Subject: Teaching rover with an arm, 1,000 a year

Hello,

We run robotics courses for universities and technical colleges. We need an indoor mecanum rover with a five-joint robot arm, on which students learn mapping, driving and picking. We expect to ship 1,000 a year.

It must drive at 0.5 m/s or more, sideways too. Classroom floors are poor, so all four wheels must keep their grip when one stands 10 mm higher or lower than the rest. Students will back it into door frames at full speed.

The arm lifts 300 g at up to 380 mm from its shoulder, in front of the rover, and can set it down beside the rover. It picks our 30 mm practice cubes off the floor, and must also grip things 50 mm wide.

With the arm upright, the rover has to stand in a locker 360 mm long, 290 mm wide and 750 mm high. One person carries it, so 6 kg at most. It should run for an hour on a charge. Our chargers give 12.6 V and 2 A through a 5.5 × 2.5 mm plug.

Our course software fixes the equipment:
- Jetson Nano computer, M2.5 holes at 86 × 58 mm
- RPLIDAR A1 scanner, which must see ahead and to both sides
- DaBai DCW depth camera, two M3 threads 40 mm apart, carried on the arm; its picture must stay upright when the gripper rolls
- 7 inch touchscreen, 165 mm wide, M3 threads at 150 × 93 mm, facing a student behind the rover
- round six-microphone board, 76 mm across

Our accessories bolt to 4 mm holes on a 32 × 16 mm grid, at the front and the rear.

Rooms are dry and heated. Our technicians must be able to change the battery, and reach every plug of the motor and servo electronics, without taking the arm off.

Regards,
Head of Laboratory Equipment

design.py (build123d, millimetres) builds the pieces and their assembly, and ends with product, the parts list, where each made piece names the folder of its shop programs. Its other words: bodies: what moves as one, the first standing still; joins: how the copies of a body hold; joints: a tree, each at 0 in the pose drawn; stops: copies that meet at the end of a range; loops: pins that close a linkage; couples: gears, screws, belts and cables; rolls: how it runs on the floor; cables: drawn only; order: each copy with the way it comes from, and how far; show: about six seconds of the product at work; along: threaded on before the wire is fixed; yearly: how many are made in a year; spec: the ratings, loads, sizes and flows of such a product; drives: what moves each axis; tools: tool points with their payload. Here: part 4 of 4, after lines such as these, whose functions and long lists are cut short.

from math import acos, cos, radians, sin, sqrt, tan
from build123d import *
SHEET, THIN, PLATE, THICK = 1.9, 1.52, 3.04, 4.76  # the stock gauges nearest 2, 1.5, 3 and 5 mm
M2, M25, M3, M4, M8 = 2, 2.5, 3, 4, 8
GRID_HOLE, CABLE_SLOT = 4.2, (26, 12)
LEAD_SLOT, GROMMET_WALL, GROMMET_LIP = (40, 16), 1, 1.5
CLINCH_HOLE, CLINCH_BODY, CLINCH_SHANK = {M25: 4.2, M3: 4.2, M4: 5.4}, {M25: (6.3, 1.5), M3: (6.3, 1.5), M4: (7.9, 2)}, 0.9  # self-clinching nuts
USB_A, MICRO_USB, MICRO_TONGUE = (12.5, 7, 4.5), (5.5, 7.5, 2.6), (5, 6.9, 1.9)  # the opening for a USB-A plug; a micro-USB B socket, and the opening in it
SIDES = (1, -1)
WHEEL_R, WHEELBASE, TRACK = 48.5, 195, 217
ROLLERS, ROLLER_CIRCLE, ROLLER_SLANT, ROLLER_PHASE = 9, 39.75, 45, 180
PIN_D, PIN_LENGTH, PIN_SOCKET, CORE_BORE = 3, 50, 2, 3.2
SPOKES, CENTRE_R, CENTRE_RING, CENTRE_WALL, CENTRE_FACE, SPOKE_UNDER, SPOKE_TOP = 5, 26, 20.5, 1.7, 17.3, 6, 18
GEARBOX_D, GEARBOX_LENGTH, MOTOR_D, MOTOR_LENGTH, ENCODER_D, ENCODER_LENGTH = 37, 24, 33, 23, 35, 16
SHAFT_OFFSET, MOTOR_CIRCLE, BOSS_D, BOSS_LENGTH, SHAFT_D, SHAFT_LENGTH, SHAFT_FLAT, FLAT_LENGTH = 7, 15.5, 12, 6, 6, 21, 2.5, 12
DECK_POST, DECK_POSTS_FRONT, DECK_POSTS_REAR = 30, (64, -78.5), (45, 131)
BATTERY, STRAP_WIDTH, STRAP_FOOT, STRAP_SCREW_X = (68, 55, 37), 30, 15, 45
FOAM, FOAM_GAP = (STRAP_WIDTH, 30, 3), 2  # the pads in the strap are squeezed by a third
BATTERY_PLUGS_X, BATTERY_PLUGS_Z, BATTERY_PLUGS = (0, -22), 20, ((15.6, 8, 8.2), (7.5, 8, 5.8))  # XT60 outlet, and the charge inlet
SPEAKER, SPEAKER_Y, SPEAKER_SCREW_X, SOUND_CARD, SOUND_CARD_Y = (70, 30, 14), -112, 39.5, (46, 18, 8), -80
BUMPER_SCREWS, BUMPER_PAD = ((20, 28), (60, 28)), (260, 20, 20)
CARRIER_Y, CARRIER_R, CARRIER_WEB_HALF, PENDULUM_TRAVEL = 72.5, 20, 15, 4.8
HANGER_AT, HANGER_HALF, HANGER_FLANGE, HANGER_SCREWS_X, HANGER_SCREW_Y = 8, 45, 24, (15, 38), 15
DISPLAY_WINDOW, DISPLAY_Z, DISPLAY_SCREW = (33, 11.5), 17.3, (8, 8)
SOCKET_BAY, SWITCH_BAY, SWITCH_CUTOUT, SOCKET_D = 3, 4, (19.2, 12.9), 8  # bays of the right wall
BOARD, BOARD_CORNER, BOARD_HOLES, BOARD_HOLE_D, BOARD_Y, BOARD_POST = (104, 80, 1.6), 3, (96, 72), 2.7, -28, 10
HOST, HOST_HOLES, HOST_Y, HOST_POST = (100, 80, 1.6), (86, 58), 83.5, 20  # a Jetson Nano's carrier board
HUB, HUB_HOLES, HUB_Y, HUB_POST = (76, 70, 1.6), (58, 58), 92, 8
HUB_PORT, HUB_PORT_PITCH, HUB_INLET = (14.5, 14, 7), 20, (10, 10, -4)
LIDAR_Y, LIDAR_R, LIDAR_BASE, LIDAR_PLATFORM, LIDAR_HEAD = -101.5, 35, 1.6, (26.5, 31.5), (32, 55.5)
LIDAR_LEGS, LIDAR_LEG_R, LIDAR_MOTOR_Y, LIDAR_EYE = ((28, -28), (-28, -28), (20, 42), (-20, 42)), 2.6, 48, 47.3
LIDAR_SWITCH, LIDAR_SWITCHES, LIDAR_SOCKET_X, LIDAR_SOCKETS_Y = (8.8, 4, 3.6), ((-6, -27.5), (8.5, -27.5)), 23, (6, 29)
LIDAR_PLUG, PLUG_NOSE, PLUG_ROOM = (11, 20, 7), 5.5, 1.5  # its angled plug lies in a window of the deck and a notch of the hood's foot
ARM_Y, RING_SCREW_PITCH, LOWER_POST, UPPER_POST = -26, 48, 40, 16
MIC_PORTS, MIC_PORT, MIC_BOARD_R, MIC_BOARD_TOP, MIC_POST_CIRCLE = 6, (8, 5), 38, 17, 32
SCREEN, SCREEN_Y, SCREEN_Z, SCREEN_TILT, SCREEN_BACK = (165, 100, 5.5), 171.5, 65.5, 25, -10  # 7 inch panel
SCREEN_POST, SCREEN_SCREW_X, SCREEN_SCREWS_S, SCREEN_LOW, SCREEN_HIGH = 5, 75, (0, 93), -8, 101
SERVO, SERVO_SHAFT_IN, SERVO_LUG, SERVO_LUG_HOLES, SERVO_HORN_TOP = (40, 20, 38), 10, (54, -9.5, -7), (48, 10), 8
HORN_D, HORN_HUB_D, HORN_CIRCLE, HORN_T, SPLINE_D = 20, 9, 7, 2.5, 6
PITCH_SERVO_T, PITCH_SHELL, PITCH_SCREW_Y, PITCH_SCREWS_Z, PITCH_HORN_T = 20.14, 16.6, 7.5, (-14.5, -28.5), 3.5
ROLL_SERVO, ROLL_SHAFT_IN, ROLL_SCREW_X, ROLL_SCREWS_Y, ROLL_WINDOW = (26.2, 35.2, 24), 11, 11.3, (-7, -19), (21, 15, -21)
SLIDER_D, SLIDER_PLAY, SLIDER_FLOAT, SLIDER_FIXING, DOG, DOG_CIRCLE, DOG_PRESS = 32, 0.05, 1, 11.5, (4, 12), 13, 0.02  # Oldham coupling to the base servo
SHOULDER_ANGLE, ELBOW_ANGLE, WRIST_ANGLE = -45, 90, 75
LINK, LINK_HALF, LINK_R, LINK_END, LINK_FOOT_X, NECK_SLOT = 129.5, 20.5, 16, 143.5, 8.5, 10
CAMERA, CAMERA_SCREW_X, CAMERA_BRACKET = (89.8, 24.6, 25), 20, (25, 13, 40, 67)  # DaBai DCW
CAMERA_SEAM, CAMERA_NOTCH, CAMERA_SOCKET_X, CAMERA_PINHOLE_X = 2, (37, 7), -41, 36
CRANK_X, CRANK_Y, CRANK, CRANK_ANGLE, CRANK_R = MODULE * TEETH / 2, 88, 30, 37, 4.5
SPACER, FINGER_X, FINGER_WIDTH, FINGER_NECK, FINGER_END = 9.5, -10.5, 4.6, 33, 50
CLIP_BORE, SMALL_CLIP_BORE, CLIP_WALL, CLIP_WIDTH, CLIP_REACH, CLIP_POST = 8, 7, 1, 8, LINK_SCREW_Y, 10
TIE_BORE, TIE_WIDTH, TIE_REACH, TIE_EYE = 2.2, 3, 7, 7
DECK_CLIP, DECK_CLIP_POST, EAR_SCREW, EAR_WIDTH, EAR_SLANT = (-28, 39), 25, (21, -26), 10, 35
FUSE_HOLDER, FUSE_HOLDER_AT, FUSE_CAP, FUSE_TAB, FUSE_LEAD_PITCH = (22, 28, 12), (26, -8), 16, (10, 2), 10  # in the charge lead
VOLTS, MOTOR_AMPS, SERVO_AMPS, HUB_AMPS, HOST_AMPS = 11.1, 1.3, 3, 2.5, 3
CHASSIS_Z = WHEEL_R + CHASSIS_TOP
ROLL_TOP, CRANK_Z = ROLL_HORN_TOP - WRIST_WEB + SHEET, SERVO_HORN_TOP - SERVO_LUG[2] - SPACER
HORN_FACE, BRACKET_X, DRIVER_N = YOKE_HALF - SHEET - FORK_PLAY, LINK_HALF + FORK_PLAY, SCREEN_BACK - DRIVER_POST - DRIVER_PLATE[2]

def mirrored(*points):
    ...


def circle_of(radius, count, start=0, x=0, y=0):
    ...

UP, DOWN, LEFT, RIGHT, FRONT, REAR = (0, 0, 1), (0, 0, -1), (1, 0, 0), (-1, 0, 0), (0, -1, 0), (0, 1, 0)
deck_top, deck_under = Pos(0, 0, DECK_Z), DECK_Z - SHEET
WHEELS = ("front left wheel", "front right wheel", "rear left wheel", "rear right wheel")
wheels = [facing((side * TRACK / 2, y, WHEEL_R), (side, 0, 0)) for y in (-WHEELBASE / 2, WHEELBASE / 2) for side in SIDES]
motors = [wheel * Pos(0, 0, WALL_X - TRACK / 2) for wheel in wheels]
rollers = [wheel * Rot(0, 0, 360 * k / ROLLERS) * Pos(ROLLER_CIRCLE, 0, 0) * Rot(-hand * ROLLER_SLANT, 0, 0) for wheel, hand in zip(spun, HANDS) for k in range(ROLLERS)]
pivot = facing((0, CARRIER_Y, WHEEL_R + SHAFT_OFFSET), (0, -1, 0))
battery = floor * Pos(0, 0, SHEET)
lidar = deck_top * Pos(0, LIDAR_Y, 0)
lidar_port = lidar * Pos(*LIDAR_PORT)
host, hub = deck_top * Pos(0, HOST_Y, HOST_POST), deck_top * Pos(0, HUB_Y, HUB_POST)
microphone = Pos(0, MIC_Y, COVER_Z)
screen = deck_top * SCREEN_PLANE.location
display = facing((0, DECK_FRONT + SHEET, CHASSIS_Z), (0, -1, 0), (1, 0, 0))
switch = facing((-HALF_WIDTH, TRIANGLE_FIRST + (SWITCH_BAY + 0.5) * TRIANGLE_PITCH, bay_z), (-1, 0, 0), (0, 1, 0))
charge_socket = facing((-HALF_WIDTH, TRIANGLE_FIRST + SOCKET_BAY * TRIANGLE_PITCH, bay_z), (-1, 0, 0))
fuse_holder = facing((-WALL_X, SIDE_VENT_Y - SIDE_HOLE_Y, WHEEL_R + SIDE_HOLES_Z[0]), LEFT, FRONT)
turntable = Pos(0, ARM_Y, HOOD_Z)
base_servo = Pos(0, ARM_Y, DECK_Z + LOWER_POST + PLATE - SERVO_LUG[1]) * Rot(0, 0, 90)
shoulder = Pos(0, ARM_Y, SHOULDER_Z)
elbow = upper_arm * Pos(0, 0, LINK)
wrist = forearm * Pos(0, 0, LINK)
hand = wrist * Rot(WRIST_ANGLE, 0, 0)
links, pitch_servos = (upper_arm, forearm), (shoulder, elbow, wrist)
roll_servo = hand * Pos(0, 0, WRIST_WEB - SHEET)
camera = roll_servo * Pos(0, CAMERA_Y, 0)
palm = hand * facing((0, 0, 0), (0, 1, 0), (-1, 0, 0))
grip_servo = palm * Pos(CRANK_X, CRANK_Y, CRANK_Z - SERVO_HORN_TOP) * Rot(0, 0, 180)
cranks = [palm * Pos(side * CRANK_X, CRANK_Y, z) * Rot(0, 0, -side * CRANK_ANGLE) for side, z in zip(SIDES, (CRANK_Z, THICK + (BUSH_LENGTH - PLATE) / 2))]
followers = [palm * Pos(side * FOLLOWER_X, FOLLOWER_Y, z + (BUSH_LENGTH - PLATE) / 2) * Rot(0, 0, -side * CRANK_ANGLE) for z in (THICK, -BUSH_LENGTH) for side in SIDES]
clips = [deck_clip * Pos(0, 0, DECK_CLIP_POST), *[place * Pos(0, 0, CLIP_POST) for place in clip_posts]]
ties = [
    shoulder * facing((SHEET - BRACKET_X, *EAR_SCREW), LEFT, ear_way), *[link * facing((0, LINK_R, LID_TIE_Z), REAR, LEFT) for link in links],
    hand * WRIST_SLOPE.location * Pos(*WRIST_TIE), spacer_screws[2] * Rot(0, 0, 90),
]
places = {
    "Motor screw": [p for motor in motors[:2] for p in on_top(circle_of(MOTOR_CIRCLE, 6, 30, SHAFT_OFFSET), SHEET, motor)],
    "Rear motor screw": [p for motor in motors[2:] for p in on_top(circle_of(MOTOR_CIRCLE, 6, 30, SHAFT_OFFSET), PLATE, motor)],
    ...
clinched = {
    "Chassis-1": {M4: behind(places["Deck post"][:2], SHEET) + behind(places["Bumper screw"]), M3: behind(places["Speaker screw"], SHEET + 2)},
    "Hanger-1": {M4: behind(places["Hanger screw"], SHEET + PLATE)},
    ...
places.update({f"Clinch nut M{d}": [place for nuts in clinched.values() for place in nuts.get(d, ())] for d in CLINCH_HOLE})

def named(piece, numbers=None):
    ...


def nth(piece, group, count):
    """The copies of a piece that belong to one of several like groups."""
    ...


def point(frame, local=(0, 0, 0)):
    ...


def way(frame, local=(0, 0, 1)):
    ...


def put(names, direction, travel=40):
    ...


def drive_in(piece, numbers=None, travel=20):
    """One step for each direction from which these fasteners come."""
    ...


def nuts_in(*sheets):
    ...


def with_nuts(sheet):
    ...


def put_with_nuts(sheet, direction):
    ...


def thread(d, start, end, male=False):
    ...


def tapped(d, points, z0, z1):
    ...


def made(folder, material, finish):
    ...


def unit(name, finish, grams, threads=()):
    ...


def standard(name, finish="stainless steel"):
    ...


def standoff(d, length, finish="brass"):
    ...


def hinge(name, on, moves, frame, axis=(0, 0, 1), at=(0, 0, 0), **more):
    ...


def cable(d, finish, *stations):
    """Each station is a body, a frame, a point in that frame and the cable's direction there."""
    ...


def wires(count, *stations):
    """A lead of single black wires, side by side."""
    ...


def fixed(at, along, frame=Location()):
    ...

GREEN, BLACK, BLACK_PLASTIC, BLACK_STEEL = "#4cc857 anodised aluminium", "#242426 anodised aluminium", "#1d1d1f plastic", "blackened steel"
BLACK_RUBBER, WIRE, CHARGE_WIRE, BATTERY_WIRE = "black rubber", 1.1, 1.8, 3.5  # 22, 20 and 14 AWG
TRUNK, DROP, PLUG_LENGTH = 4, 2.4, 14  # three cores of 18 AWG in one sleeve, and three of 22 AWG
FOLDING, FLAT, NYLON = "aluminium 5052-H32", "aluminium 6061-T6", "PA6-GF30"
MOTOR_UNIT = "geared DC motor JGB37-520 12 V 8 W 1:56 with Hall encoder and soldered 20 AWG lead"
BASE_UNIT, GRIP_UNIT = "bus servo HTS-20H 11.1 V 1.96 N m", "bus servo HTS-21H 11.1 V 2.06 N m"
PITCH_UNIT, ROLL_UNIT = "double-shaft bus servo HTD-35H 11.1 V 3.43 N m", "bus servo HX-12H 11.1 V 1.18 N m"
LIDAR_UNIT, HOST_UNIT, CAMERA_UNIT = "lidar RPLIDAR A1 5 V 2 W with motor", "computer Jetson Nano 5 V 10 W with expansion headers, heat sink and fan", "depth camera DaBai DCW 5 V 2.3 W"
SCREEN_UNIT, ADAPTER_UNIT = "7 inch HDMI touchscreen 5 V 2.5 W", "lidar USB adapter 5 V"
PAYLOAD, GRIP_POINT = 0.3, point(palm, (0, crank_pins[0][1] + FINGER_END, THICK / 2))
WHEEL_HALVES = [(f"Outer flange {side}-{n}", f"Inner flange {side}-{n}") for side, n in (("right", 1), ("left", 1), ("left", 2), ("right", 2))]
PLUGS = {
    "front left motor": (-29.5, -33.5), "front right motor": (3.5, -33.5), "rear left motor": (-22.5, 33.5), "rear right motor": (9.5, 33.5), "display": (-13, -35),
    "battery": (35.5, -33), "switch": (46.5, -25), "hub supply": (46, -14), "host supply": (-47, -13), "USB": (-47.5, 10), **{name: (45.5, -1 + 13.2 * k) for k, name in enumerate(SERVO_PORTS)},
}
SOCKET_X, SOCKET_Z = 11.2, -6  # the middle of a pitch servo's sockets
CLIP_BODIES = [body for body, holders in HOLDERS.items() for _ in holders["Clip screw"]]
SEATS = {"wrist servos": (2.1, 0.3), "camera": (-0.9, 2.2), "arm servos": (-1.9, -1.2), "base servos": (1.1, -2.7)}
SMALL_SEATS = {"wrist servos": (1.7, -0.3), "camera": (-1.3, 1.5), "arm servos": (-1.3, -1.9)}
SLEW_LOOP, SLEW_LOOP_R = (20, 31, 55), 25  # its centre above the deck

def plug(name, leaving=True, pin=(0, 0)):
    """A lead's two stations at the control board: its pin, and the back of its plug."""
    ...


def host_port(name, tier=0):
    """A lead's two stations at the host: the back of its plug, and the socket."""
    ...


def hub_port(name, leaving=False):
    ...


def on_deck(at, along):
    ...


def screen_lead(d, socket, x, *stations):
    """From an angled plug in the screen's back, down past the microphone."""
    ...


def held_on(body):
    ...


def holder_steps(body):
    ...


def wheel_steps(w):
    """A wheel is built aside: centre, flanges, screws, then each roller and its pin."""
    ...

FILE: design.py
def motor_steps(w):
    """The shaft comes up its slot, then the boss goes out into its hole."""
    screws = drive_in("Rear motor screw" if w > 1 else "Motor screw", range(6 * (w % 2), 6 * (w % 2) + 6))
    return [{"put": [f"Gearmotor-{w + 1}", f"Motor shaft-{w + 1}"], "path": [[(BOSS_LENGTH + 0.5) * v for v in way(wheels[w], DOWN)], [0, 0, -50]]}, *screws]


def pitch_servo_parts(k):
    return [f"Pitch servo-{k + 1}", f"Servo shell-{k + 1}", *nth("Servo socket", k, 2)]


def horn_steps(k):
    return drive_in("Horn screw", range(8 * k, 8 * k + 8)) + drive_in("Centre screw", (2 * k, 2 * k + 1))


def link_steps(k, name):
    """The sides are screwed to the next servo first, so that it sets their width; with yoke and lids, the link is then slid over the horns."""
    along, back, rows = way(links[k]), way(links[k], DOWN), range(8 * k, 8 * k + 8)
    lid = f"Link lid-{2 * k + 1}"
    steps = [
        {"put": pitch_servo_parts(k + 1) + [f"Pitch horns-{k + 2}"]}, *[step for side in nth("Link side", k, 2) for step in put_with_nuts(side, back)], *drive_in("Servo screw", [n + 8 for n in rows]),
        put(f"Yoke-{k + 1}", back), *drive_in("Yoke screw", range(4 * k, 4 * k + 4)),
        {"group": f"{lid} with its tie", "steps": [*with_nuts(lid), *drive_in("Cable tie", [k + 1]), *drive_in("Tie screw", [k]), *drive_in("Tie nut", [k + 1])]}, put(f"@{lid} with its tie", way(links[k], REAR)),
        *put_with_nuts(f"Link lid-{2 * k + 2}", way(links[k], FRONT)), *drive_in("Lid screw", range(6 * k, 6 * k + 6)), *holder_steps(name),
    ]
    return [{"group": name, "steps": steps}, put(f"@{name}", along, 50), *horn_steps(k)]


def link_body(k, name):
    sheets = nth("Link side", k, 2) + nth("Link lid", k, 2)
    return [f"Pitch horns-{k + 1}", f"Yoke-{k + 1}", *sheets, *nuts_in(*sheets), *nth("Horn screw", k, 8), *nth("Centre screw", k, 2), *nth("Yoke screw", k, 4), *nth("Lid screw", k, 6),
            *pitch_servo_parts(k + 1), *nth("Servo screw", k + 1, 8), *held_on(name), f"Cable tie-{k + 2}", f"Tie screw-{k + 1}", f"Tie nut-{k + 2}"]


def motor_lead(w):
    """The front leads run under the chassis' top to the hatch, the rear ones over it."""
    side, rear, name = SIDES[w % 2], w > 1, WHEELS[w].replace("wheel", "motor")
    x, y = -PLUGS[name][0], BOARD_Y + PLUGS[name][1]
    start = ("rear axle" if rear else "frame"), motors[w], (SHAFT_OFFSET + ENCODER_D / 2 + 2, 0, -GEARBOX_LENGTH - MOTOR_LENGTH - 10.5), (1, 0, 0)
    over = fixed((side * 13, WHEELBASE / 2, CHASSIS_Z - 1), (0, -1, 1.2)), fixed((side * 15, 77, CHASSIS_Z + 6), FRONT), fixed((x, 34, CHASSIS_Z + 5), FRONT), fixed((x, y + 7, CHASSIS_Z - 4), FRONT)
    under = fixed((side * 13, -90, CHASSIS_Z - 6), REAR), fixed((x, y - 8, CHASSIS_Z - 7), REAR)
    return cable(1.6, "white plastic", start, *(over if rear else under), *plug(name, leaving=False))


def up_through_deck(port, dip, hatch, slot):
    """A servo trunk dips under the hatch, rises through it, and then through the deck's slot."""
    return *plug(port), fixed((*dip[:2], CHASSIS_Z - dip[2]), (hatch[0] + PLUGS[port][0], hatch[1] - BOARD_Y - PLUGS[port][1], 0)), fixed((*hatch, CHASSIS_Z + 2), UP), on_deck((*slot, 2), UP)


def in_bundle(lead, body, frame, at, along, out, seats=SEATS):
    """A lead's station in the bundle, whose middle is at a point; out is where the top of its section points."""
    (across, up), side = seats[lead], Vector(along).cross(Vector(out))
    return body, frame * Plane(at, side, side.cross(Vector(along))).location, (across, 0, up), REAR


def in_clip(k, lead):
    """A lead's stations at both ends of a clip. The turret's clip is mounted the other way round."""
    bore, seats = (CLIP_BORE, SEATS) if k < len(places["Cable clip"]) else (SMALL_CLIP_BORE, SMALL_SEATS)
    body, sense = CLIP_BODIES[k], -1 if CLIP_BODIES[k] == "turret" else 1
    return [in_bundle(lead, body, clips[k], (CLIP_REACH, sense * y, CLIP_WALL + bore / 2), (0, sense, 0), UP if k else RIGHT, seats) for y in (-CLIP_WIDTH / 2, CLIP_WIDTH / 2)]


def in_tie(body, k, sense=1):
    return body, ties[k], (TIE_REACH, 0, CLIP_WALL + TIE_BORE / 2), (0, sense, 0)


def slew_loop(lead):
    """Through the deck's clip, and round the free loop behind the hood, which the base's slew takes up."""
    loop = deck_top * Pos(*SLEW_LOOP)
    return in_clip(0, lead) + [in_bundle(lead, "frame", loop * Rot(0, -angle, 0), (0, 0, -SLEW_LOOP_R), LEFT, REAR) for angle in (0, 90, 180)]


def up_the_arm(lead, last):
    """From the deck's clip to a given one. The free bow between two clips passes the pitch joint's axis, so that it is long enough at any angle."""
    bows = {
        2: ("turret", shoulder, (-37, 2, 8), (0, 0.1, 1), RIGHT, SEATS),
        4: ("upper arm", elbow * Rot(ELBOW_ANGLE / 2, 0, 0), (-37, 3, 2), UP, RIGHT, SMALL_SEATS),
        6: ("forearm", wrist * Rot(WRIST_ANGLE / 2, 0, 0), (-38, 4, -3), UP, RIGHT, SMALL_SEATS),
    }
    stations = [*slew_loop(lead), in_bundle(lead, "turret", shoulder, (-22, 49, -28), (-1, -0.4, -0.1), (-0.5, 1, 0)), *in_clip(1, lead)]
    for k in range(2, last + 1):
        stations += ([in_bundle(lead, *bows[k])] if k in bows else []) + in_clip(k, lead)
    return stations


def into_link(k):
    """A servo's drop leaves the bundle between the link's clips, below the sweep of the next yoke. It is tied to the rear lid, and goes in through its window."""
    body, z = ("upper arm", "forearm")[k], LINK + SOCKET_Z
    return [(body, links[k], (-25, 17, 74), (1, 0.8, 0.5)), (body, links[k], (-8, 19, 79), (1, 0, 0.5)), in_tie(body, k + 1, -1),
            (body, links[k], (10, 22, z - 13), (0, 0, 1)), (body, links[k], (SOCKET_X, PITCH_SERVO_T / 2, z), FRONT)]


def beyond(station, distance):
    body, frame, (x, y, z), along = station
    return body, frame, (x, y + distance, z), along


def servo_leads():
    """Each port's trunk ends in a crimped splice, from which a drop goes to each of its two servos. No splice lies in a free loop or bow."""
    base_trunk, arm_trunk, wrist_trunk = up_through_deck("base servos", (-40, 13, 14), (-34, 28), (-47, 22)), up_the_arm("arm servos", 2), up_the_arm("wrist servos", 6)
    base_splice, elbow_splice, wrist_splice = base_trunk[-1], beyond(arm_trunk[-1], 6), beyond(wrist_trunk[-1], 3)
    socket = (SERVO[0] - SERVO_SHAFT_IN + 1.2, 0, 3.5 - SERVO[2])
    return [
        cable(TRUNK, BLACK_RUBBER, *base_trunk),
        cable(DROP, BLACK_RUBBER, base_splice, on_deck((-33, 23, 17), LEFT), on_deck((-11, 17, 18), LEFT), fixed(socket, RIGHT, base_servo)),
        cable(DROP, BLACK_RUBBER, base_splice, on_deck((-44, 24, 20), (0.2, 0, 1)), *slew_loop("base servos"), ("turret", shoulder, (-13, 43, -30), (-0.6, -1, 0.2)), in_tie("turret", 0),
              ("turret", shoulder, (-10, 19, -11), (1, -0.1, 0.6)), ("turret", shoulder, (1, 21, -7), (1, -0.1, 0.1)), ("turret", shoulder, (SOCKET_X, PITCH_SERVO_T / 2, SOCKET_Z), FRONT)),
        cable(TRUNK, BLACK_RUBBER, *up_through_deck("arm servos", (-45, 5, 18), (-43, 26), (-47, 27)), on_deck((-48, 28, 12), UP), *arm_trunk, elbow_splice),
        cable(DROP, BLACK_RUBBER, elbow_splice, *into_link(0)),
        cable(DROP, BLACK_RUBBER, elbow_splice, *up_the_arm("arm servos", 4)[len(arm_trunk):], *into_link(1)),
        cable(TRUNK, BLACK_RUBBER, *up_through_deck("wrist servos", (-49, -2, 23), (-50, 24), (-48, 32)), on_deck((-50, 31, 14), (0, -0.1, 1)), *wrist_trunk, wrist_splice),
        cable(DROP, BLACK_RUBBER, wrist_splice, ("wrist", hand, (-38, -14, 53), (0.4, -1, 0)), ("wrist", hand, (-14, -36, 42), (1, -0.2, -0.1)), ("wrist", roll_servo, (0, ROLL_SHAFT_IN - ROLL_SERVO[1], -16), REAR)),
        # The gripper's drop hangs in a free loop under the roll axis, between a tie on the wrist and one on the hand.
        cable(DROP, BLACK_RUBBER, wrist_splice, ("wrist", hand, (-32, 2, 53), (1, 0, 0.3)), in_tie("wrist", 3, -1), ("wrist", hand, (-12, -44, 61), (0.8, -1, 0.3)), ("hand", hand, (8, -44, 69), (0.7, 1, 0.3)),
              ("hand", hand, (9, -25, 75), (0, 1, 0)), in_tie("hand", 4), ("hand", hand, (31, -25, 82), (0, -1, 0.4)), ("hand", grip_servo, socket, RIGHT)),
    ]


def camera_lead():
    return cable(3.5, BLACK_RUBBER, hub_port("camera", leaving=True), on_deck((-54, 66, 14), FRONT), on_deck((-51, 46, 22), (0.1, -1, 0.5)), *up_the_arm("camera", 6),
                 ("wrist", hand, (-42, 16, 53), REAR), ("wrist", camera, (CAMERA_SOCKET_X, -16, -9), REAR), ("wrist", camera, (CAMERA_SOCKET_X, 0, CAMERA_NOTCH[1]), UP))


def battery_plug(k, across=0, along=FRONT):
    return fixed((BATTERY_PLUGS_X[k] + across, -BATTERY[1] / 2 - BATTERY_PLUGS[k][1], BATTERY_PLUGS_Z), along, battery)


def charge_leads():
    """The red core goes through the fuse, next to the pack; the black one goes straight to it."""
    inlet, outlet = ((FUSE_HOLDER_AT[0] + side * FUSE_LEAD_PITCH / 2, FUSE_HOLDER_AT[1], FUSE_HOLDER[2] / 2) for side in SIDES)
    return [
        cable(CHARGE_WIRE, "red rubber", fixed((0, 0, -13), DOWN, charge_socket), fixed((-51, -62, CHASSIS_Z + 7), DOWN), fixed((-55, -57, CHASSIS_Z - 7), (-1, 0, -0.8)), fixed(inlet, REAR, fuse_holder)),
        cable(CHARGE_WIRE, "red rubber", fixed(outlet, FRONT, fuse_holder), fixed((-56, -47, CHASSIS_Z - 9), LEFT), fixed((-45, -48, CHASSIS_Z - 21), (1, 0, -1.5)),
              fixed((-32, -47, CHASSIS_Z - 28), LEFT), battery_plug(1, -1.25, REAR)),
        cable(CHARGE_WIRE, BLACK_RUBBER, fixed((0, 2.2, -13), DOWN, charge_socket), fixed((-49, -58, CHASSIS_Z + 4), DOWN), fixed((-46, -52, CHASSIS_Z - 18), (0.5, 0, -1)),
              fixed((-30, -49, CHASSIS_Z - 28), LEFT), battery_plug(1, 1.25, REAR)),
    ]


def lidar_lead(end, *stations):
    return cable(1.6, "white plastic", fixed((LIDAR_SOCKET_X, LIDAR_SOCKETS_Y[0] + end, LIDAR_BASE + 4), UP, lidar), *[fixed(at, along, lidar) for at, along in stations])


product = {
    "name": "Mecanum rover with robot arm",
    "yearly": 1000,
    "pieces": {
        "Chassis": made("chassis", FOLDING, GREEN),
        "Floor": made("floor", FOLDING, GREEN),
        "Bumper": made("bumper", FOLDING, BLACK),
        "Battery strap": made("battery_strap", FOLDING, BLACK),
        "Deck": made("deck", FOLDING, GREEN),
        "Hanger": made("hanger", FOLDING, BLACK),
        "Carrier": made("carrier", FOLDING, BLACK),
        "Pivot housing": made("pivot_housing", FLAT, "aluminium"),
        "Pivot shaft": made("pivot_shaft", "stainless steel 303", "stainless steel"),
        "Pivot sleeve": made("pivot_sleeve", "brass C360", "brass"),
        "Coupling": made("coupling", "brass C360", "brass"),
        "Wheel centre": made("wheel_centre", NYLON, "#b4b5b7 plastic"),
        "Outer flange right": made("outer_flange_right", NYLON, "#2b2b2d plastic"),
        "Outer flange left": made("outer_flange_left", NYLON, "#2b2b2d plastic"),
        "Inner flange right": made("inner_flange_right", NYLON, "#2b2b2d plastic"),
        "Inner flange left": made("inner_flange_left", NYLON, "#2b2b2d plastic"),
        "Roller core": made("roller_core", "PA6", "#e4e4e4 plastic"),
        "Roller tread": made("roller_tread", "TPU", BLACK_RUBBER),
        "Hood left": made("hood_left", FOLDING, GREEN),
        "Hood right": made("hood_right", FOLDING, GREEN),
        "Hood top": made("hood_top", FOLDING, GREEN),
        "Cover left": made("cover_left", FOLDING, BLACK),
        "Cover right": made("cover_right", FOLDING, BLACK),
        "Cover top": made("cover_top", FOLDING, BLACK),
        "Microphone housing": made("microphone_housing", "ABS", BLACK_PLASTIC),
        "Screen stand": made("screen_stand", FOLDING, BLACK),
        "Screen wing": made("screen_wing", FOLDING, BLACK),
        "Servo plate": made("servo_plate", FLAT, BLACK),
        "Turntable ring": made("turntable_ring", "ABS", BLACK_PLASTIC),
        "Turntable hub": made("turntable_hub", FLAT, "aluminium"),
        "Slider": made("slider", FLAT, BLACK),
        "Retainer": made("retainer", FOLDING, GREEN),
        "Turntable disc": made("turntable_disc", FOLDING, GREEN),
        "Shoulder bracket": made("shoulder_bracket", FOLDING, GREEN),
        "Yoke": made("yoke", FOLDING, GREEN),
        "Link side": made("link_side", FOLDING, GREEN),
        "Link lid": made("link_lid", FOLDING, GREEN),
        "Wrist yoke": made("wrist_yoke", FOLDING, GREEN),
        "Camera bracket": made("camera_bracket", FOLDING, BLACK),
        "Gripper mount": made("gripper_mount", FLAT, BLACK),
        "Palm": made("palm", FLAT, BLACK),
        "Driving crank": made("driving_crank", FLAT, BLACK),
        "Driven crank": made("driven_crank", FLAT, BLACK),
        "Follower": made("follower", FLAT, BLACK),
        "Finger": made("finger", FLAT, BLACK),
        "Finger bush": made("finger_bush", "brass C360", "brass"),
        "Crank bush": made("crank_bush", "brass C360", "brass"),
        "Finger pad": made("finger_pad", "TPE", BLACK_RUBBER),
        "Control board": made("control_board", "FR4", "black"),
        "Gearmotor": unit(MOTOR_UNIT, "zinc steel", 155, tapped(M3, circle_of(MOTOR_CIRCLE, 6, 30, SHAFT_OFFSET), 0, -6)),
        "Motor shaft": unit(MOTOR_UNIT, "steel", 6),
        "Base servo": unit(BASE_UNIT, BLACK_PLASTIC, 54),
        "Base horn": unit(BASE_UNIT, BLACK, 4, tapped(M3, circle_of(HORN_CIRCLE, 4), SERVO_HORN_TOP, SERVO_HORN_TOP - HORN_T) + tapped(M3, [(0, 0)], SERVO_HORN_TOP, SERVO_HORN_TOP - 7)),
        "Pitch servo": unit(PITCH_UNIT, "#2b2b2d plastic", 48, [thread(M2, (side * (LINK_HALF - SHEET), y, z), (side * (LINK_HALF - SHEET - 5), y, z)) for side in SIDES for y, z in mirrored(*[(PITCH_SCREW_Y, z) for z in PITCH_SCREWS_Z])]),
        "Servo shell": unit(PITCH_UNIT, GREEN, 7),
        "Servo socket": unit(PITCH_UNIT, "white plastic", 0.2),
        "Pitch horns": unit(PITCH_UNIT, BLACK, 8.6, [t for side in SIDES for t in tapped(M2, circle_of(HORN_CIRCLE, 4), side * HORN_FACE, side * (HORN_FACE - PITCH_HORN_T)) + tapped(M3, [(0, 0)], side * HORN_FACE, side * (HORN_FACE - 7))]),
        "Roll servo": unit(ROLL_UNIT, BLACK_PLASTIC, 33, tapped(M2, mirrored(*[(ROLL_SCREW_X, y) for y in ROLL_SCREWS_Y]), 0, -5)),
        "Roll horn": unit(ROLL_UNIT, BLACK, 3.3, tapped(M25, circle_of(HORN_CIRCLE, 4), ROLL_TOP, ROLL_TOP - HORN_T) + tapped(M3, [(0, 0)], ROLL_TOP - HORN_T, ROLL_TOP - HORN_T - 7)),
        "Gripper servo": unit(GRIP_UNIT, BLACK_PLASTIC, 59),
        "Gripper horn": unit(GRIP_UNIT, BLACK, 4, tapped(M3, circle_of(HORN_CIRCLE, 4), SERVO_HORN_TOP, SERVO_HORN_TOP - HORN_T) + tapped(M3, [(0, 0)], SERVO_HORN_TOP, SERVO_HORN_TOP - 7)),
        "Depth camera": unit(CAMERA_UNIT, "#dcdcde anodised aluminium", 62, tapped(M3, mirrored((CAMERA_SCREW_X, 0)), 0, 5)),
        "Camera window": unit(CAMERA_UNIT, "#0c0c0e plastic", 3),
        "Lidar stand": unit(LIDAR_UNIT, BLACK_PLASTIC, 55, tapped(M25, LIDAR_LEGS, LIDAR_BASE, LIDAR_BASE + 8)),
        "Lidar motor": unit(LIDAR_UNIT, "zinc steel", 35),
        "Lidar head": unit(LIDAR_UNIT, BLACK_PLASTIC, 80),
        "Lidar socket": unit(LIDAR_UNIT, "white plastic", 0.4),
        "Lidar adapter": unit(ADAPTER_UNIT, BLACK_PLASTIC, 17),
        "Lidar switch": unit(ADAPTER_UNIT, "nickel", 0.3),
        "Adapter socket": unit(ADAPTER_UNIT, "white plastic", 0.4),
        "Adapter port": unit(ADAPTER_UNIT, "nickel", 0.2),
        "Lidar plug": unit("USB lead with angled micro-B plug", BLACK_PLASTIC, 2),
        "Host": unit(HOST_UNIT, BLACK_PLASTIC, 130),
        "Host ports": unit(HOST_UNIT, "nickel", 18),
        "Host header": unit(HOST_UNIT, "white plastic", 0.4),
        "Wireless adapter": unit("USB Wi-Fi and Bluetooth adapter 5 V with its aerial", BLACK_PLASTIC, 3),
        "Gamepad receiver": unit("USB gamepad receiver 2.4 GHz 5 V", BLACK_PLASTIC, 3),
        "USB hub": unit("seven-port USB 3 hub board with 5 V 5 A converter", BLACK_PLASTIC, 43),
        "Screen": unit(SCREEN_UNIT, "#18181a plastic", 225, tapped(M3, mirrored(*[(SCREEN_SCREW_X, s) for s in SCREEN_SCREWS_S]), SCREEN_BACK, -SCREEN[2])),
        "Screen back": unit(SCREEN_UNIT, "#18181a plastic", 14),
        "Screen sockets": unit(SCREEN_UNIT, "nickel", 3),
        "Screen pillar": unit(SCREEN_UNIT, "brass", 0.5),
        "Pillar screw": unit(SCREEN_UNIT, "stainless steel", 0.2),
        "Display": unit("0.91 inch OLED display 3.3 V in case", "#18181a plastic", 6, tapped(M4, mirrored(DISPLAY_SCREW), 0, -6)),
        "Microphone array": unit("six-microphone USB array board 5 V 1 W", BLACK_PLASTIC, 30),
        "Speaker": unit("boxed speaker 4 ohm 5 W", BLACK_PLASTIC, 28),
        "Sound card": unit("USB sound card with amplifier 5 V", BLACK_PLASTIC, 8),
        "Battery": unit("lithium-ion battery pack 3S2P 11.1 V 6000 mAh of 20 A cells, with 40 A protection board, fuse and thermistor", "#2a5fb0 plastic", 300),
        "Main switch": standard("SWITCH rocker", "#c0281e plastic"),
        "Charge socket": unit("DC socket 5.5x2.5 12.6 V 3 A", "nickel", 3, [thread(SOCKET_D, (0, 0, 0), (0, 0, -8), male=True)]),
        "Socket nut": standard("ISO4035 M8x1"),
        "Pivot bearing outer": unit("flanged ball bearing F6900ZZ", "steel", 7.5),
        "Pivot bearing inner": unit("flanged ball bearing F6900ZZ", "steel", 3),
        "Turntable bearing outer": unit("ball bearing 6908ZZ 40x62x12", "steel", 70),
        "Turntable bearing inner": unit("ball bearing 6908ZZ 40x62x12", "steel", 40),
        "Battery pad": {"bought": "self-adhesive foam pad {}x{}x{}".format(*FOAM), "finish": BLACK_RUBBER, "material": "foam"},
        "Bumper pad": {"bought": "self-adhesive foam pad {}x{}x{}".format(*BUMPER_PAD), "finish": BLACK_RUBBER, "material": "foam"},
        "Lead grommet": {"bought": "oval rubber grommet {}x{}".format(*LEAD_SLOT), "finish": BLACK_RUBBER, "material": "rubber"},
        "Deck grommet": {"bought": "oval rubber grommet {}x{}".format(*CABLE_SLOT), "finish": BLACK_RUBBER, "material": "rubber"},
        "Hatch edging": {"bought": "rubber grommet strip for 2 mm sheet", "finish": BLACK_RUBBER, "material": "rubber"},
        "Cable clip": {"bought": f"nylon P-clip {CLIP_BORE} mm for an M3 screw", "finish": BLACK_PLASTIC, "material": "PA6"},
        "Small clip": {"bought": f"nylon P-clip {SMALL_CLIP_BORE} mm for an M3 screw", "finish": BLACK_PLASTIC, "material": "PA6"},
        "Cable tie": {"bought": "nylon cable tie with a mounting head for an M3 screw", "finish": BLACK_PLASTIC, "material": "PA6"},
        "Deck clip post": standoff(M3, DECK_CLIP_POST),
        "Clip post": standoff(M3, CLIP_POST),
        "Clip screw": standard("ISO7380 M3x6", BLACK_STEEL),
        "Tie screw": standard("ISO7380 M3x6", BLACK_STEEL),
        "Tie nut": standard("ISO4032 M3"),
        "Charge fuse": unit("in-line holder with mini blade fuse 3 A 32 V and 20 AWG leads", BLACK_PLASTIC, 9),
        "Fuse screw": standard("ISO7045 M4x10"),
        "Fuse nut": standard("ISO10511 M4"),
        **{f"Clinch nut M{d}": standard(f"CLINCH M{d}", BLACK_STEEL) for d in CLINCH_HOLE},
        "Pivot washer": standard("ISO7089 M8"),
        "Pivot nut": standard("ISO7040 M8"),
        "Crank washer": standard("ISO7089 M3"),
        "Finger locknut": standard("ISO10511 M3"),
        "Roller pin": {"bought": f"dowel pin {PIN_D}x{PIN_LENGTH} h9, knurled at one end", "finish": "stainless steel", "material": "stainless steel 304"},
        "Spacer": {"bought": f"aluminium spacer 3.2x6x{SPACER}", "finish": BLACK, "material": FLAT},
        "Hub dowel": standard("ISO2338 {}x{}".format(*DOG), "steel"),

        "Deck knob": unit("socket thumb screw M4x8", BLACK_STEEL, 2.5, [thread(M4, (0, 0, 0), (0, 0, -8), male=True)]),
        "Deck post": standoff(M4, DECK_POST),
        "Board post": standard(f"STANDOFF M2.5x{BOARD_POST}", "zinc steel"),
        "Hub post": standoff(M25, HUB_POST, "nickel"),
        "Host post": standoff(M25, HOST_POST),
        "Screen post": standoff(M3, SCREEN_POST),
        "Lower post": standoff(M3, LOWER_POST),
        "Upper post": standoff(M3, UPPER_POST),
        "Motor screw": standard("ISO7380 M3x6", BLACK_STEEL),
        "Rear motor screw": standard("ISO7380 M3x8", BLACK_STEEL),
        "Set screw": standard("ISO4026 M4x4", BLACK_STEEL),
        "Wheel screw": standard("ISO7380 M4x10", BLACK_STEEL),
        "Flange screw": standard("TAPPING 2.9x9.5", BLACK_STEEL),
        "Pivot screw": standard("ISO7045 M3x8"),
        "Hanger screw": standard("ISO7380 M4x8"),
        "Bumper screw": standard("ISO7380 M4x6", BLACK_STEEL),
        "Floor screw": standard("ISO7045 M4x6"),
        "Strap screw": standard("ISO7045 M3x5"),
        "Speaker screw": standard("ISO7045 M3x6"),
        "Deck screw": standard("ISO7380 M4x8"),
        "Display screw": standard("ISO7380 M4x6", BLACK_STEEL),
        "Board screw": standard("ISO7045 M2.5x5"),
        "Lidar screw": standard("ISO7045 M2.5x10"),
        "Foot screw": standard("ISO7380 M4x6"),
        "Under screw": standard("ISO7045 M4x8"),
        "Top screw": standard("ISO7045 M3x8"),
        "Housing screw": standard("ISO7045 M3x16"),
        "Microphone screw": standard("TAPPING 2.2x6.5"),
        "Screen screw": standard("ISO7380 M3x5", BLACK_STEEL),
        "Stand screw": standard("ISO7045 M4x8"),
        "Lug screw": standard("ISO7045 M3x6"),
        "Hub screw": standard("ISO7045 M3x6"),
        "Ring screw": standard("ISO7045 M3x25"),
        "Disc screw": standard("ISO7045 M3x6"),
        "Bracket screw": standard("ISO7380 M3x10", BLACK_STEEL),
        "Servo screw": standard("ISO7045 M2x6"),
        "Horn screw": standard("ISO7045 M2x5"),
        "Centre screw": standard("ISO7045 M3x6"),
        "Yoke screw": standard("ISO7380 M3x6", BLACK_STEEL),
        "Lid screw": standard("ISO7380 M3x6", BLACK_STEEL),
        "Camera screw": standard("ISO7380 M3x6", BLACK_STEEL),
        "Mount screw": standard("ISO7045 M2.5x6"),
        "Palm screw": standard("ISO7380 M3x8", BLACK_STEEL),
        "Spacer screw": standard("ISO7045 M3x16", BLACK_STEEL),
        "Crank screw": standard("ISO7045 M3x6"),
        "Finger screw": standard("ISO7045 M3x16"),
        "Crank pivot screw": standard("ISO7045 M3x14"),
    },
    "bodies": {
        "frame": ["Chassis-1"],
        "rear axle": ["Carrier-1", "Pivot shaft-1", "Pivot sleeve-1", "Pivot washer-1", "Pivot nut-1", *named("Pivot bearing inner", (0, 1)), *nth("Pivot screw", 0, 4), *nth("Gearmotor", 1, 2), *named("Rear motor screw")],
        **{name: [*WHEEL_HALVES[w], *[f"{piece}-{w + 1}" for piece in ("Motor shaft", "Coupling", "Set screw", "Wheel centre", "Wheel screw")], *nth("Flange screw", w, SPOKES), *nth("Roller pin", w, ROLLERS)] for w, name in enumerate(WHEELS)},
        **{f"roller {n + 1}": [f"Roller core-{n + 1}", f"Roller tread-{n + 1}"] for n in range(len(rollers))},
        "lidar head": ["Lidar head-1"],
        "turret": ["Turntable hub-1", "Turntable bearing inner-1", "Base horn-1", "Centre screw-7", "Turntable disc-1", "Shoulder bracket-1", "Slider-1", *named("Finger bush", (10, 11)), *named("Hub screw"), *named("Hub dowel"),
                   *named("Disc screw"), *named("Bracket screw"), *held_on("turret"), *pitch_servo_parts(0), *nth("Servo screw", 0, 8)],
        "upper arm": link_body(0, "upper arm"),
        "forearm": link_body(1, "forearm"),
        "wrist": ["Pitch horns-3", "Wrist yoke-1", "Roll servo-1", "Camera bracket-1", *nuts_in("Wrist yoke-1", "Camera bracket-1"), "Depth camera-1", "Camera window-1", *held_on("wrist"),
                  *nth("Horn screw", 2, 8), *nth("Centre screw", 2, 2), *nth("Servo screw", 6, 4), *nth("Yoke screw", 4, 2), *named("Camera screw")],
        "hand": ["Roll horn-1", "Centre screw-9", "Gripper mount-1", "Palm-1", "Gripper servo-1", "Crank pivot screw-1", "Crank washer-1", "Cable tie-5", *named("Mount screw"), *named("Palm screw"),
                 *named("Spacer"), *named("Spacer screw"), *nth("Finger screw", 0, 2), *nth("Finger locknut", 0, 3), *named("Finger bush", (0, 1, 2, 6, 7))],
        "driving crank": ["Gripper horn-1", "Driving crank-1", "Centre screw-8", *named("Crank screw")],
        "driven crank": ["Driven crank-1"],
        **{f"finger {k + 1}": [f"Finger-{k + 1}", f"Finger pad-{k + 1}", f"Finger screw-{k + 3}", f"Crank pivot screw-{k + 2}", *named("Finger locknut", (3 + k, 5 + k)), *named("Finger bush", (3 + k, 8 + k)), bush]
           for k, bush in enumerate(("Crank bush-1", "Finger bush-6"))},
        **{f"follower {k + 1}": [f"Follower-{k + 1}"] for k in range(4)},
    },
    "joins": [
        *[[f"Roller tread-{n + 1}", f"Roller core-{n + 1}", "overmould"] for n in range(len(rollers))],
        *[[f"Roller pin-{n + 1}", WHEEL_HALVES[n // ROLLERS][1], "press"] for n in range(len(rollers))],
        ["Pivot bearing outer-1", "Pivot housing-1", "press"],
        *[[name, "Turntable hub-1", "press"] for name in ("Turntable bearing inner-1", *named("Hub dowel"))],
        *[[name, "USB hub-1", "press"] for name in ("Wireless adapter-1", "Gamepad receiver-1")],
        ["Lidar plug-1", "Adapter port-1", "press"],
        *[[f"Finger pad-{k}", f"Finger-{k}", "glue"] for k in (1, 2)],
        *[[name, sheet, "press"] for sheet in clinched for name in nuts_in(sheet)],
        *[[name, "Deck-1", "press"] for name in named("Board post")],
        *[[name, "Deck-1", "snap"] for name in ("Main switch-1", "Deck grommet-1", "Lead grommet-2")],
        *[[name, "Chassis-1", "snap"] for name in ("Lead grommet-1", "Hatch edging-1")],
        # These are stuck on with their own adhesive tape
        ["Sound card-1", "Chassis-1", "glue"],
        ["Bumper pad-1", "Bumper-1", "glue"],
        *[[name, "Battery strap-1", "glue"] for name in named("Battery pad")],
    ],
    "joints": [
        # So only the front axle resists roll, and the controller keeps 2 N on the lighter front wheel, reckoned with its roller touching 12 mm inboard.
        # On a floor that slants by 3 degrees, the whole reach is free up to 45 degrees from straight ahead. Past that the empty arm has 300 mm, and the full payload 190 mm up to 90 degrees and 140 mm behind that.
        # Past 45 degrees it is lifted and braked at 1 m/s2 at most. Outside these limits the body would lean on to the carrier's stop; it does not overturn.
        hinge("pendulum", "frame", "rear axle", pivot, at=(0, 0, HANGER_AT), range=[-PENDULUM_TRAVEL, PENDULUM_TRAVEL], holds_by="load", lifted=True),
        *[hinge(name, "rear axle" if w > 1 else "frame", name, Pos(motors[w].position), LEFT) for w, name in enumerate(WHEELS)],
        *[hinge(f"roller {n + 1}", WHEELS[n // ROLLERS], f"roller {n + 1}", roller) for n, roller in enumerate(rollers)],
        hinge("lidar", "frame", "lidar head", lidar, at=(0, 0, LIDAR_HEAD[0])),
        # Every servo has 240 degrees; the shoulder uses 90 and the wrist 110 each way. Only the controller keeps the arm off the screen and the body.
        hinge("base", "frame", "turret", turntable, range=[-120, 120]),
        hinge("shoulder", "turret", "upper arm", shoulder, LEFT, range=[-90 - SHOULDER_ANGLE, 90 - SHOULDER_ANGLE]),
        hinge("elbow", "upper arm", "forearm", elbow, LEFT, range=[-120 - ELBOW_ANGLE, 120 - ELBOW_ANGLE]),
        hinge("wrist pitch", "forearm", "wrist", wrist, LEFT, range=[-110 - WRIST_ANGLE, 110 - WRIST_ANGLE]),
        hinge("wrist roll", "wrist", "hand", roll_servo, range=[-120, 120]),
        hinge("gripper", "hand", "driving crank", cranks[0], DOWN, range=[4 - CRANK_ANGLE, 80 - CRANK_ANGLE]),  # shut to 55 mm open
        hinge("driven crank", "hand", "driven crank", cranks[1], DOWN),
        *[hinge(f"finger {k + 1}", crank, f"finger {k + 1}", cranks[k], at=(0, CRANK, 0)) for k, crank in enumerate(("driving crank", "driven crank"))],
        *[hinge(f"follower {k + 1}", "hand", f"follower {k + 1}", place) for k, place in enumerate(followers)],
    ],
    "stops": [{"joint": "pendulum", "at": side * PENDULUM_TRAVEL, "between": ["Carrier-1", "Chassis-1"]} for side in SIDES],
    "couples": [{"follows": "driven crank", "drive": "gripper", "ratio": -1, "between": ["Driven crank-1", "Driving crank-1"]}],
    "loops": [{"between": [f"follower {k + 1}", f"finger {k % 2 + 1}"], "at": point(place, (0, CRANK, 0)), "axis": way(place)} for k, place in enumerate(followers)],
    # Peak is the stall torque. Rated is a bus servo's running torque (0.7 of stall, for lifts with rests between them), and 0.4 of stall for the gearmotors
    # The payload at full reach asks 2.7 N m of the shoulder: over rated and under peak, so it is a short lift only; within 350 mm it is under rated.
    "drives": [
        *[{"joint": name, "by": [f"Gearmotor-{w + 1}", f"Motor shaft-{w + 1}"], "rated": 0.37, "peak": 0.91, "speed": 660} for w, name in enumerate(WHEELS)],  # the controller's cap; on 12 V they could reach 1060
        {"joint": "lidar", "by": ["Lidar stand-1", "Lidar head-1"], "rated": 0.005, "peak": 0.02, "speed": 1980},  # by the unit's own motor and belt
        {"joint": "base", "by": ["Base servo-1", "Base horn-1"], "rated": 1.4, "peak": 1.96, "speed": 333},
        *[{"joint": name, "by": [f"Pitch servo-{k + 1}", f"Pitch horns-{k + 1}"], "rated": 2.45, "peak": 3.43, "speed": 333} for k, name in enumerate(("shoulder", "elbow", "wrist pitch"))],
        {"joint": "wrist roll", "by": ["Roll servo-1", "Roll horn-1"], "rated": 0.8, "peak": 1.18, "speed": 300},
        {"joint": "gripper", "by": ["Gripper servo-1", "Gripper horn-1"], "rated": 1.4, "peak": 2.06, "speed": 375},
    ],
    "tools": [{"on": "Palm-1", "at": GRIP_POINT, "payload_kg": PAYLOAD}],
    "rolls": {"along": list(FRONT), "wheels": [[name, *nth("Roller tread", w, ROLLERS)] for w, name in enumerate(WHEELS)]},
    # Rails
    #   11.1 V, 40 A: the pack's protection board, 14 AWG wires and XT60 plugs. All loads at their peak take 35 A.
    #     On the control board two P-channel transistors switch it; the main switch works their gates, and so cuts every drive (the rover has no other stop button).
    #     Six mini blade fuses divide it: front wheels, rear wheels and each of three servo ports 7.5 A for 6.4 A or 6 A, and the computers 5 A for 4 A. A drive's fuse leaves the host running.
    #   12.6 V, 2 A: charge socket to the pack's protection board, on 20 AWG wires, through a 3 A mini blade fuse 60 mm from the pack. Its cap is reached from below.
    #   5.1 V, 3 A: the board's TPS54560 to the host, on a JST XH plug. Module, carrier and fan take 2.4 A at most; nothing draws from the host's USB sockets.
    #   5 V, 5 A: the hub's own converter, fed with 11.1 V on an XT30 plug, which doesn't fit the host's outlet.
    #     It gives 3.3 A at most: sound card and speaker 1.2, lidar 0.6, camera 0.5, screen 0.5, both radios 0.3 and microphone array 0.2.
    #   3.3 V, 0.3 A: the board's regulator to STM32, inertial sensor, Hall encoders and display.
    # Loads
    #   Four wheel motors, 3.2 A stalled: a DRV8874 each (0.2 ohm, 6 A, limited to 3.3 A), and a six-wire lead with a 5 A Micro-Fit plug, which also brings the encoder's two channels to a timer.
    #   Six servos, 3 A stalled, two to a port: base and shoulder; elbow and wrist pitch; wrist roll and gripper. Each port has a 10 A JST VH plug and an 18 AWG trunk for its 6 A.
    #     From the trunk's splice a 22 AWG drop goes to each servo's own 3 A plug; no servo passes current on to another.
    #   The hub's seven ports: camera, lidar adapter, microphone array, sound card, screen, Wi-Fi adapter and gamepad receiver. The screen's one USB lead brings both its supply and its touch.
    #   The host: the hub's uplink, the control board and the screen's HDMI lead. Two of its four USB sockets, and its white headers, are spare.
    #   Lidar: four wires from its adapter to the scanner, and three to its motor. Speaker: to the sound card. Display: I2C lead to the board.
    # The camera's lead is 800 mm long, and its spare 100 mm lies beside the hub. The plugs at the camera, at the host and at the hub's side and rear are angled ones.
    "cables": [
        *[cable(BATTERY_WIRE, finish, battery_plug(0, -3.6 * side), fixed((-16, -58 + 3.6 * side, CHASSIS_Z - 26 + 2 * side), RIGHT), *plug("battery", leaving=False, pin=(-3.6 * side, 0)))
          for side, finish in zip(SIDES, ("red rubber", BLACK_RUBBER))],
        *[cable(WIRE, "red rubber", fixed((3.5 * side, 0, -15), REAR, switch), fixed((-54, -42 + 2 * side, CHASSIS_Z + 5), (0.4, -1, -0.4)), fixed((-49, -48 + 1.5 * side, CHASSIS_Z), (1, -1, 0)), *plug("switch", leaving=False, pin=(0, 1.27 * side)))
          for side in SIDES],
        *charge_leads(),
        *[motor_lead(w) for w in range(4)],
        cable(1.6, BLACK_RUBBER, *plug("display"), fixed((16, -66.5, CHASSIS_Z + 7), (0.6, -0.8, 0)), fixed((19, -74, CHASSIS_Z + 14), (0, -1, 0.8)), fixed((4, -98, CHASSIS_Z + 21), FRONT), fixed((0, DISPLAY_Z + 3, -6), UP, display)),
        *servo_leads(),
        camera_lead(),
        lidar_lead(-2, ((LIDAR_SOCKET_X, 17, 13), REAR), ((LIDAR_SOCKET_X, LIDAR_SOCKETS_Y[1], LIDAR_PLATFORM[0] - 4), UP)),
        lidar_lead(2, ((18, 18, 11), (-0.6, 1, -0.3)), ((9, 36, 8), (-0.3, 1, 0)), ((7, LIDAR_MOTOR_Y - 4, LIDAR_PLATFORM[0] - 12), UP)),
        cable(2.4, BLACK_RUBBER, fixed((-LIDAR_PLUG[0] / 2, LIDAR_PLUG[1] - PLUG_NOSE, 0), REAR, lidar_port), on_deck((-39, -86, 6), REAR), on_deck((-34, -6, 5), REAR), on_deck((-8, 17, 5), (1, 0.4, 0)),
              on_deck((10, 34, 13), REAR), hub_port("lidar")),
        cable(2.4, BLACK_RUBBER, fixed((-SOUND_CARD[0] / 2, SOUND_CARD_Y, CHASSIS_Z + 4), RIGHT), fixed((-52, -73, CHASSIS_Z + 4), (-1, 0.4, 0)), fixed((-63, -52, CHASSIS_Z + 3), REAR), fixed((-62, -6, CHASSIS_Z + 5), REAR),
              on_deck((-46, 17, -8), UP), on_deck((-46, 17, 1), UP), on_deck((-35, 19, 12), (1, 0.2, 0)), on_deck((-10, 36, 13), REAR), hub_port("sound card")),
        *wires(2, fixed((30, SPEAKER_Y + SPEAKER[1] / 2, CHASSIS_Z + 4), REAR), fixed((SOUND_CARD[0] / 2, SOUND_CARD_Y, CHASSIS_Z + 4), RIGHT)),
        cable(2.4, BLACK_RUBBER, fixed((-10, 12, MIC_BOARD_TOP - 7), DOWN, microphone), on_deck((-24, 110, 52), RIGHT), on_deck((-59, 102, 24), DOWN), on_deck((-48, 102, 13), LEFT), hub_port("microphone")),
        cable(2.4, BLACK_RUBBER, hub_port("uplink", leaving=True), on_deck((-12, 145, 13), REAR), on_deck((-12, 155, 23), UP), *host_port("right USB", 1)),
        cable(2.4, "red rubber", *plug("hub supply"), fixed((-36, -34, CHASSIS_Z - 9), (1, 0.9, 0)), fixed((-20, -12, CHASSIS_Z + 1), (0.2, 1, 0.1)), fixed((-4, 40, CHASSIS_Z + 8), REAR),
              fixed((2, 74, CHASSIS_Z + 8), REAR), fixed(HUB_INLET, UP, hub)),
        cable(2.4, "red rubber", *plug("host supply"), fixed((44, -29, CHASSIS_Z + -3), REAR), fixed((38, 28, CHASSIS_Z + 7), REAR), fixed((20, 110, CHASSIS_Z + 9), (-0.2, 1, 0.3)),
              on_deck((13, 129, -1), (0.1, 0.8, 1)), on_deck((19, 138, 6), (1, 1, 0)), on_deck((41, 156, 17), UP), *host_port("supply")),
        cable(2.4, BLACK_RUBBER, *plug("USB"), fixed((48, -6, CHASSIS_Z + 2), REAR), fixed((48, 58, CHASSIS_Z + 12), REAR), fixed((30, 104, CHASSIS_Z + 14), (-1, 0.7, 0)),
              on_deck((1, 129, -1), (0, 0.8, 1)), on_deck((0, 145, 5), REAR), on_deck((1, 155, 15), UP), *host_port("left USB")),
        screen_lead(2, "HDMI", 42, on_deck((-5, 159, 48), (1, 0, -0.7)), on_deck((20, 156, 35), (0.2, 0, -1)), *host_port("HDMI")),
        screen_lead(2.4, "touch", 36, on_deck((-2, 159, 42), (1, 0, -1)), on_deck((10, 155, 24), DOWN), on_deck((10, 144, 13), FRONT), hub_port("screen")),
    ],
    # Machine screws without a locknut go in with medium thread-locker, which isn't listed as a join
    # The leads are laid in last; then the clips' screws are tightened and the ties closed.
    # The control board is plugged from below, through the hatch, when deck and arm are on; the battery's tray goes in last.
    "order": [
        *with_nuts("Chassis-1"), put(["Lead grommet-1", "Hatch edging-1"], UP, 10), put("Charge fuse-1", LEFT), *drive_in("Fuse screw"), *drive_in("Fuse nut"),
        *motor_steps(0), *motor_steps(1),
        {"group": "pendulum", "steps": [
            {"put": ["Carrier-1"]}, put("Pivot shaft-1", FRONT), *drive_in("Pivot screw", range(4), 10),
            {"group": "pivot", "steps": [
                {"put": ["Pivot housing-1"]}, put(["Pivot bearing outer-1", "Pivot bearing inner-1"], REAR), put("Pivot sleeve-1", FRONT), put(["Pivot bearing outer-2", "Pivot bearing inner-2"], FRONT),
                *put_with_nuts("Hanger-1", REAR), *drive_in("Pivot screw", range(4, 8)),
            ]},
            put("@pivot", FRONT, 50), put("Pivot washer-1", FRONT), put("Pivot nut-1", FRONT), *motor_steps(2), *motor_steps(3),
        ]},
        put("@pendulum", DOWN, 70), *drive_in("Hanger screw"),
        {"group": "bumper", "steps": [{"put": ["Bumper-1"]}, put("Bumper pad-1", REAR, 20)]}, put("@bumper", REAR), *drive_in("Bumper screw"),
        put("Speaker-1", UP), *drive_in("Speaker screw"), put("Sound card-1", UP), *drive_in("Deck post", (0, 1)),
        {"group": "deck", "steps": [
            *with_nuts("Deck-1"), put(named("Board post"), UP, 10), put(["Deck grommet-1", "Lead grommet-2"], UP, 10),
            put("Display-1", REAR, 15), *drive_in("Display screw"), put("Main switch-1", RIGHT), put("Charge socket-1", RIGHT), put("Socket nut-1", LEFT, 14),
            *drive_in("Deck post", (2, 3)),
            put(["Lidar adapter-1", "Adapter socket-1", "Adapter port-1", *named("Lidar switch")], UP), {"put": ["Lidar plug-1"], "path": [[-MICRO_USB[0], 0, 0], [0, 0, 30]]},
            put(["Lidar stand-1", "Lidar motor-1", "Lidar head-1", "Lidar socket-1"], UP), *drive_in("Lidar screw"),
            *drive_in("Hub post"), put("USB hub-1", UP), *drive_in("Board screw", range(4, 8)), put(["Wireless adapter-1", "Gamepad receiver-1"], LEFT, 15),
            *drive_in("Host post"), put(["Host-1", "Host ports-1", *named("Host header", range(4))], UP), *drive_in("Board screw", range(8, 12)),
            *holder_steps("frame"), *drive_in("Lower post"), put("Servo plate-1", UP), *drive_in("Upper post"), put(["Base servo-1", "Base horn-1"], UP, 50), *drive_in("Lug screw"), *drive_in("Centre screw", [6]),
            put("Slider-1", UP), *drive_in("Finger bush", (10, 11)), *drive_in("Hub screw"),
            *put_with_nuts("Hood left-1", LEFT), *put_with_nuts("Hood right-1", RIGHT), {"put": named("Foot screw", (0, 1)), "path": [[0, 0, 8], [0, -30, 0]]}, *drive_in("Under screw", (0, 1)),
            *put_with_nuts("Cover left-1", LEFT), *put_with_nuts("Cover right-1", RIGHT), *drive_in("Foot screw", (2, 3), 70), *drive_in("Under screw", (2, 3)), *put_with_nuts("Cover top-1", UP), *drive_in("Top screw", range(4, 8)),
            {"group": "microphone", "steps": [{"put": ["Microphone housing-1"]}, put("Microphone array-1", DOWN), *drive_in("Microphone screw")]},
            put("@microphone", UP), *drive_in("Housing screw", travel=30),
            {"group": "screen", "steps": [
                {"put": ["Screen-1", "Screen back-1", "Screen sockets-1", *named("Screen pillar"), *named("Pillar screw")]},
                *drive_in("Screen post"), *put_with_nuts("Screen wing-1", way(screen, DOWN)), *put_with_nuts("Screen wing-2", way(screen, DOWN)), *drive_in("Screen screw"),
                *put_with_nuts("Screen stand-1", way(screen, DOWN)), *drive_in("Stand screw"),
            ]},
            put("@screen", REAR, 60), *drive_in("Under screw", range(4, 8)), put("Control board-1", DOWN), *drive_in("Board screw", range(4)),
        ]},
        put("@deck", UP, 50), *drive_in("Deck knob"), *drive_in("Deck screw", travel=60),
        *[step for w in range(4) for step in wheel_steps(w)],
        put("Hood top-1", UP), *drive_in("Top screw", range(4)),
        {"group": "hub", "steps": [{"put": ["Turntable hub-1"]}, *drive_in("Hub dowel"), put(["Turntable bearing outer-1", "Turntable bearing inner-1"], UP)]},
        put("@hub", UP), put("Turntable ring-1", UP), put("Retainer-1", UP), *drive_in("Ring screw", travel=30),
        put("Turntable disc-1", UP), *drive_in("Disc screw"), put("Shoulder bracket-1", UP), *drive_in("Bracket screw"),
        put(pitch_servo_parts(0) + ["Pitch horns-1"], UP), *drive_in("Servo screw", range(8)), *holder_steps("turret"),
        *link_steps(0, "upper arm"), *link_steps(1, "forearm"),
        {"group": "wrist", "steps": [
            *with_nuts("Wrist yoke-1"), *holder_steps("wrist"), put(["Roll servo-1", "Roll horn-1"], way(hand, DOWN), 80), *drive_in("Servo screw", range(24, 28)),
            *put_with_nuts("Camera bracket-1", way(hand, REAR)), *drive_in("Yoke screw", (8, 9)),
            *drive_in("Centre screw", [8]), put("Gripper mount-1", way(hand)), *drive_in("Mount screw"),
        ]},
        put("@wrist", way(hand), 50), *horn_steps(2),
        {"group": "gripper", "steps": [
            {"put": ["Palm-1"]}, *drive_in("Crank pivot screw", [0]), *drive_in("Finger bush", [0]), put("Driven crank-1", way(palm)), put("Crank washer-1", way(palm)), *drive_in("Finger locknut", [0]),
            put(named("Spacer"), way(palm, DOWN)), put(["Gripper servo-1", "Gripper horn-1"], way(palm, DOWN)), put("Cable tie-5", way(hand, LEFT), 15), *drive_in("Spacer screw"), *drive_in("Centre screw", [7]),
            put("Driving crank-1", way(palm)), *drive_in("Crank screw"), put(named("Finger", (0, 1)), way(palm, DOWN), 8), put(named("Finger pad", (0, 1)), way(hand)),
            put(named("Follower", (0, 1)), way(palm)), *drive_in("Finger bush", range(1, 6)), put("Crank bush-1", way(palm)), *drive_in("Finger screw"), *drive_in("Crank pivot screw", (1, 2)),
            *drive_in("Finger bush", range(6, 10), 12), put(named("Follower", (2, 3)), way(palm, DOWN), 12), *drive_in("Finger locknut", range(1, 7), 10),
        ]},
        {"put": ["@gripper"], "path": [way(palm), [60 * v for v in way(hand)]]}, *drive_in("Palm screw", travel=60),
        put(["Depth camera-1", "Camera window-1"], way(hand)), *drive_in("Camera screw"),
        {"group": "battery tray", "steps": [
            *with_nuts("Floor-1"), put("Battery-1", UP),
            {"group": "strap", "steps": [{"put": ["Battery strap-1"]}, put("Battery pad-1", DOWN), put("Battery pad-2", RIGHT, 20), put("Battery pad-3", LEFT, 20)]}, put("@strap", UP, 50), *drive_in("Strap screw"),
        ]},
        put("@battery tray", DOWN, 60), *drive_in("Floor screw"),
    ],
    "show": [
        {"move": {"roll": 200, "lidar": 1080, "gripper": 40}, "seconds": 1.3},
        {"move": {"shoulder": 114, "elbow": -24, "wrist pitch": -32, "lidar": 1800}, "seconds": 1.3},
        {"move": {"gripper": -3}, "seconds": 0.5},
        {"move": {"shoulder": 45, "elbow": -35, "wrist pitch": -20, "base": 70, "wrist roll": 90, "lidar": 2520}, "seconds": 1.3},
        {"move": {"shoulder": 114, "elbow": -24, "wrist pitch": -32}, "seconds": 0.8},
        {"move": {"gripper": 40}, "seconds": 0.3},
        {"move": {"shoulder": 0, "elbow": 0, "wrist pitch": 0, "base": 0, "wrist roll": 0, "gripper": 0, "roll": 0, "lidar": 3600}, "seconds": 1.5},
    ],
    "spec": {
        "grams": 4800,
        "volts": VOLTS,
        "run_hours": 1,
        "loads": [{"on": "Palm-1", "newtons": round(9.81 * PAYLOAD, 1), "way": list(DOWN), "at": GRIP_POINT}],
    },
}
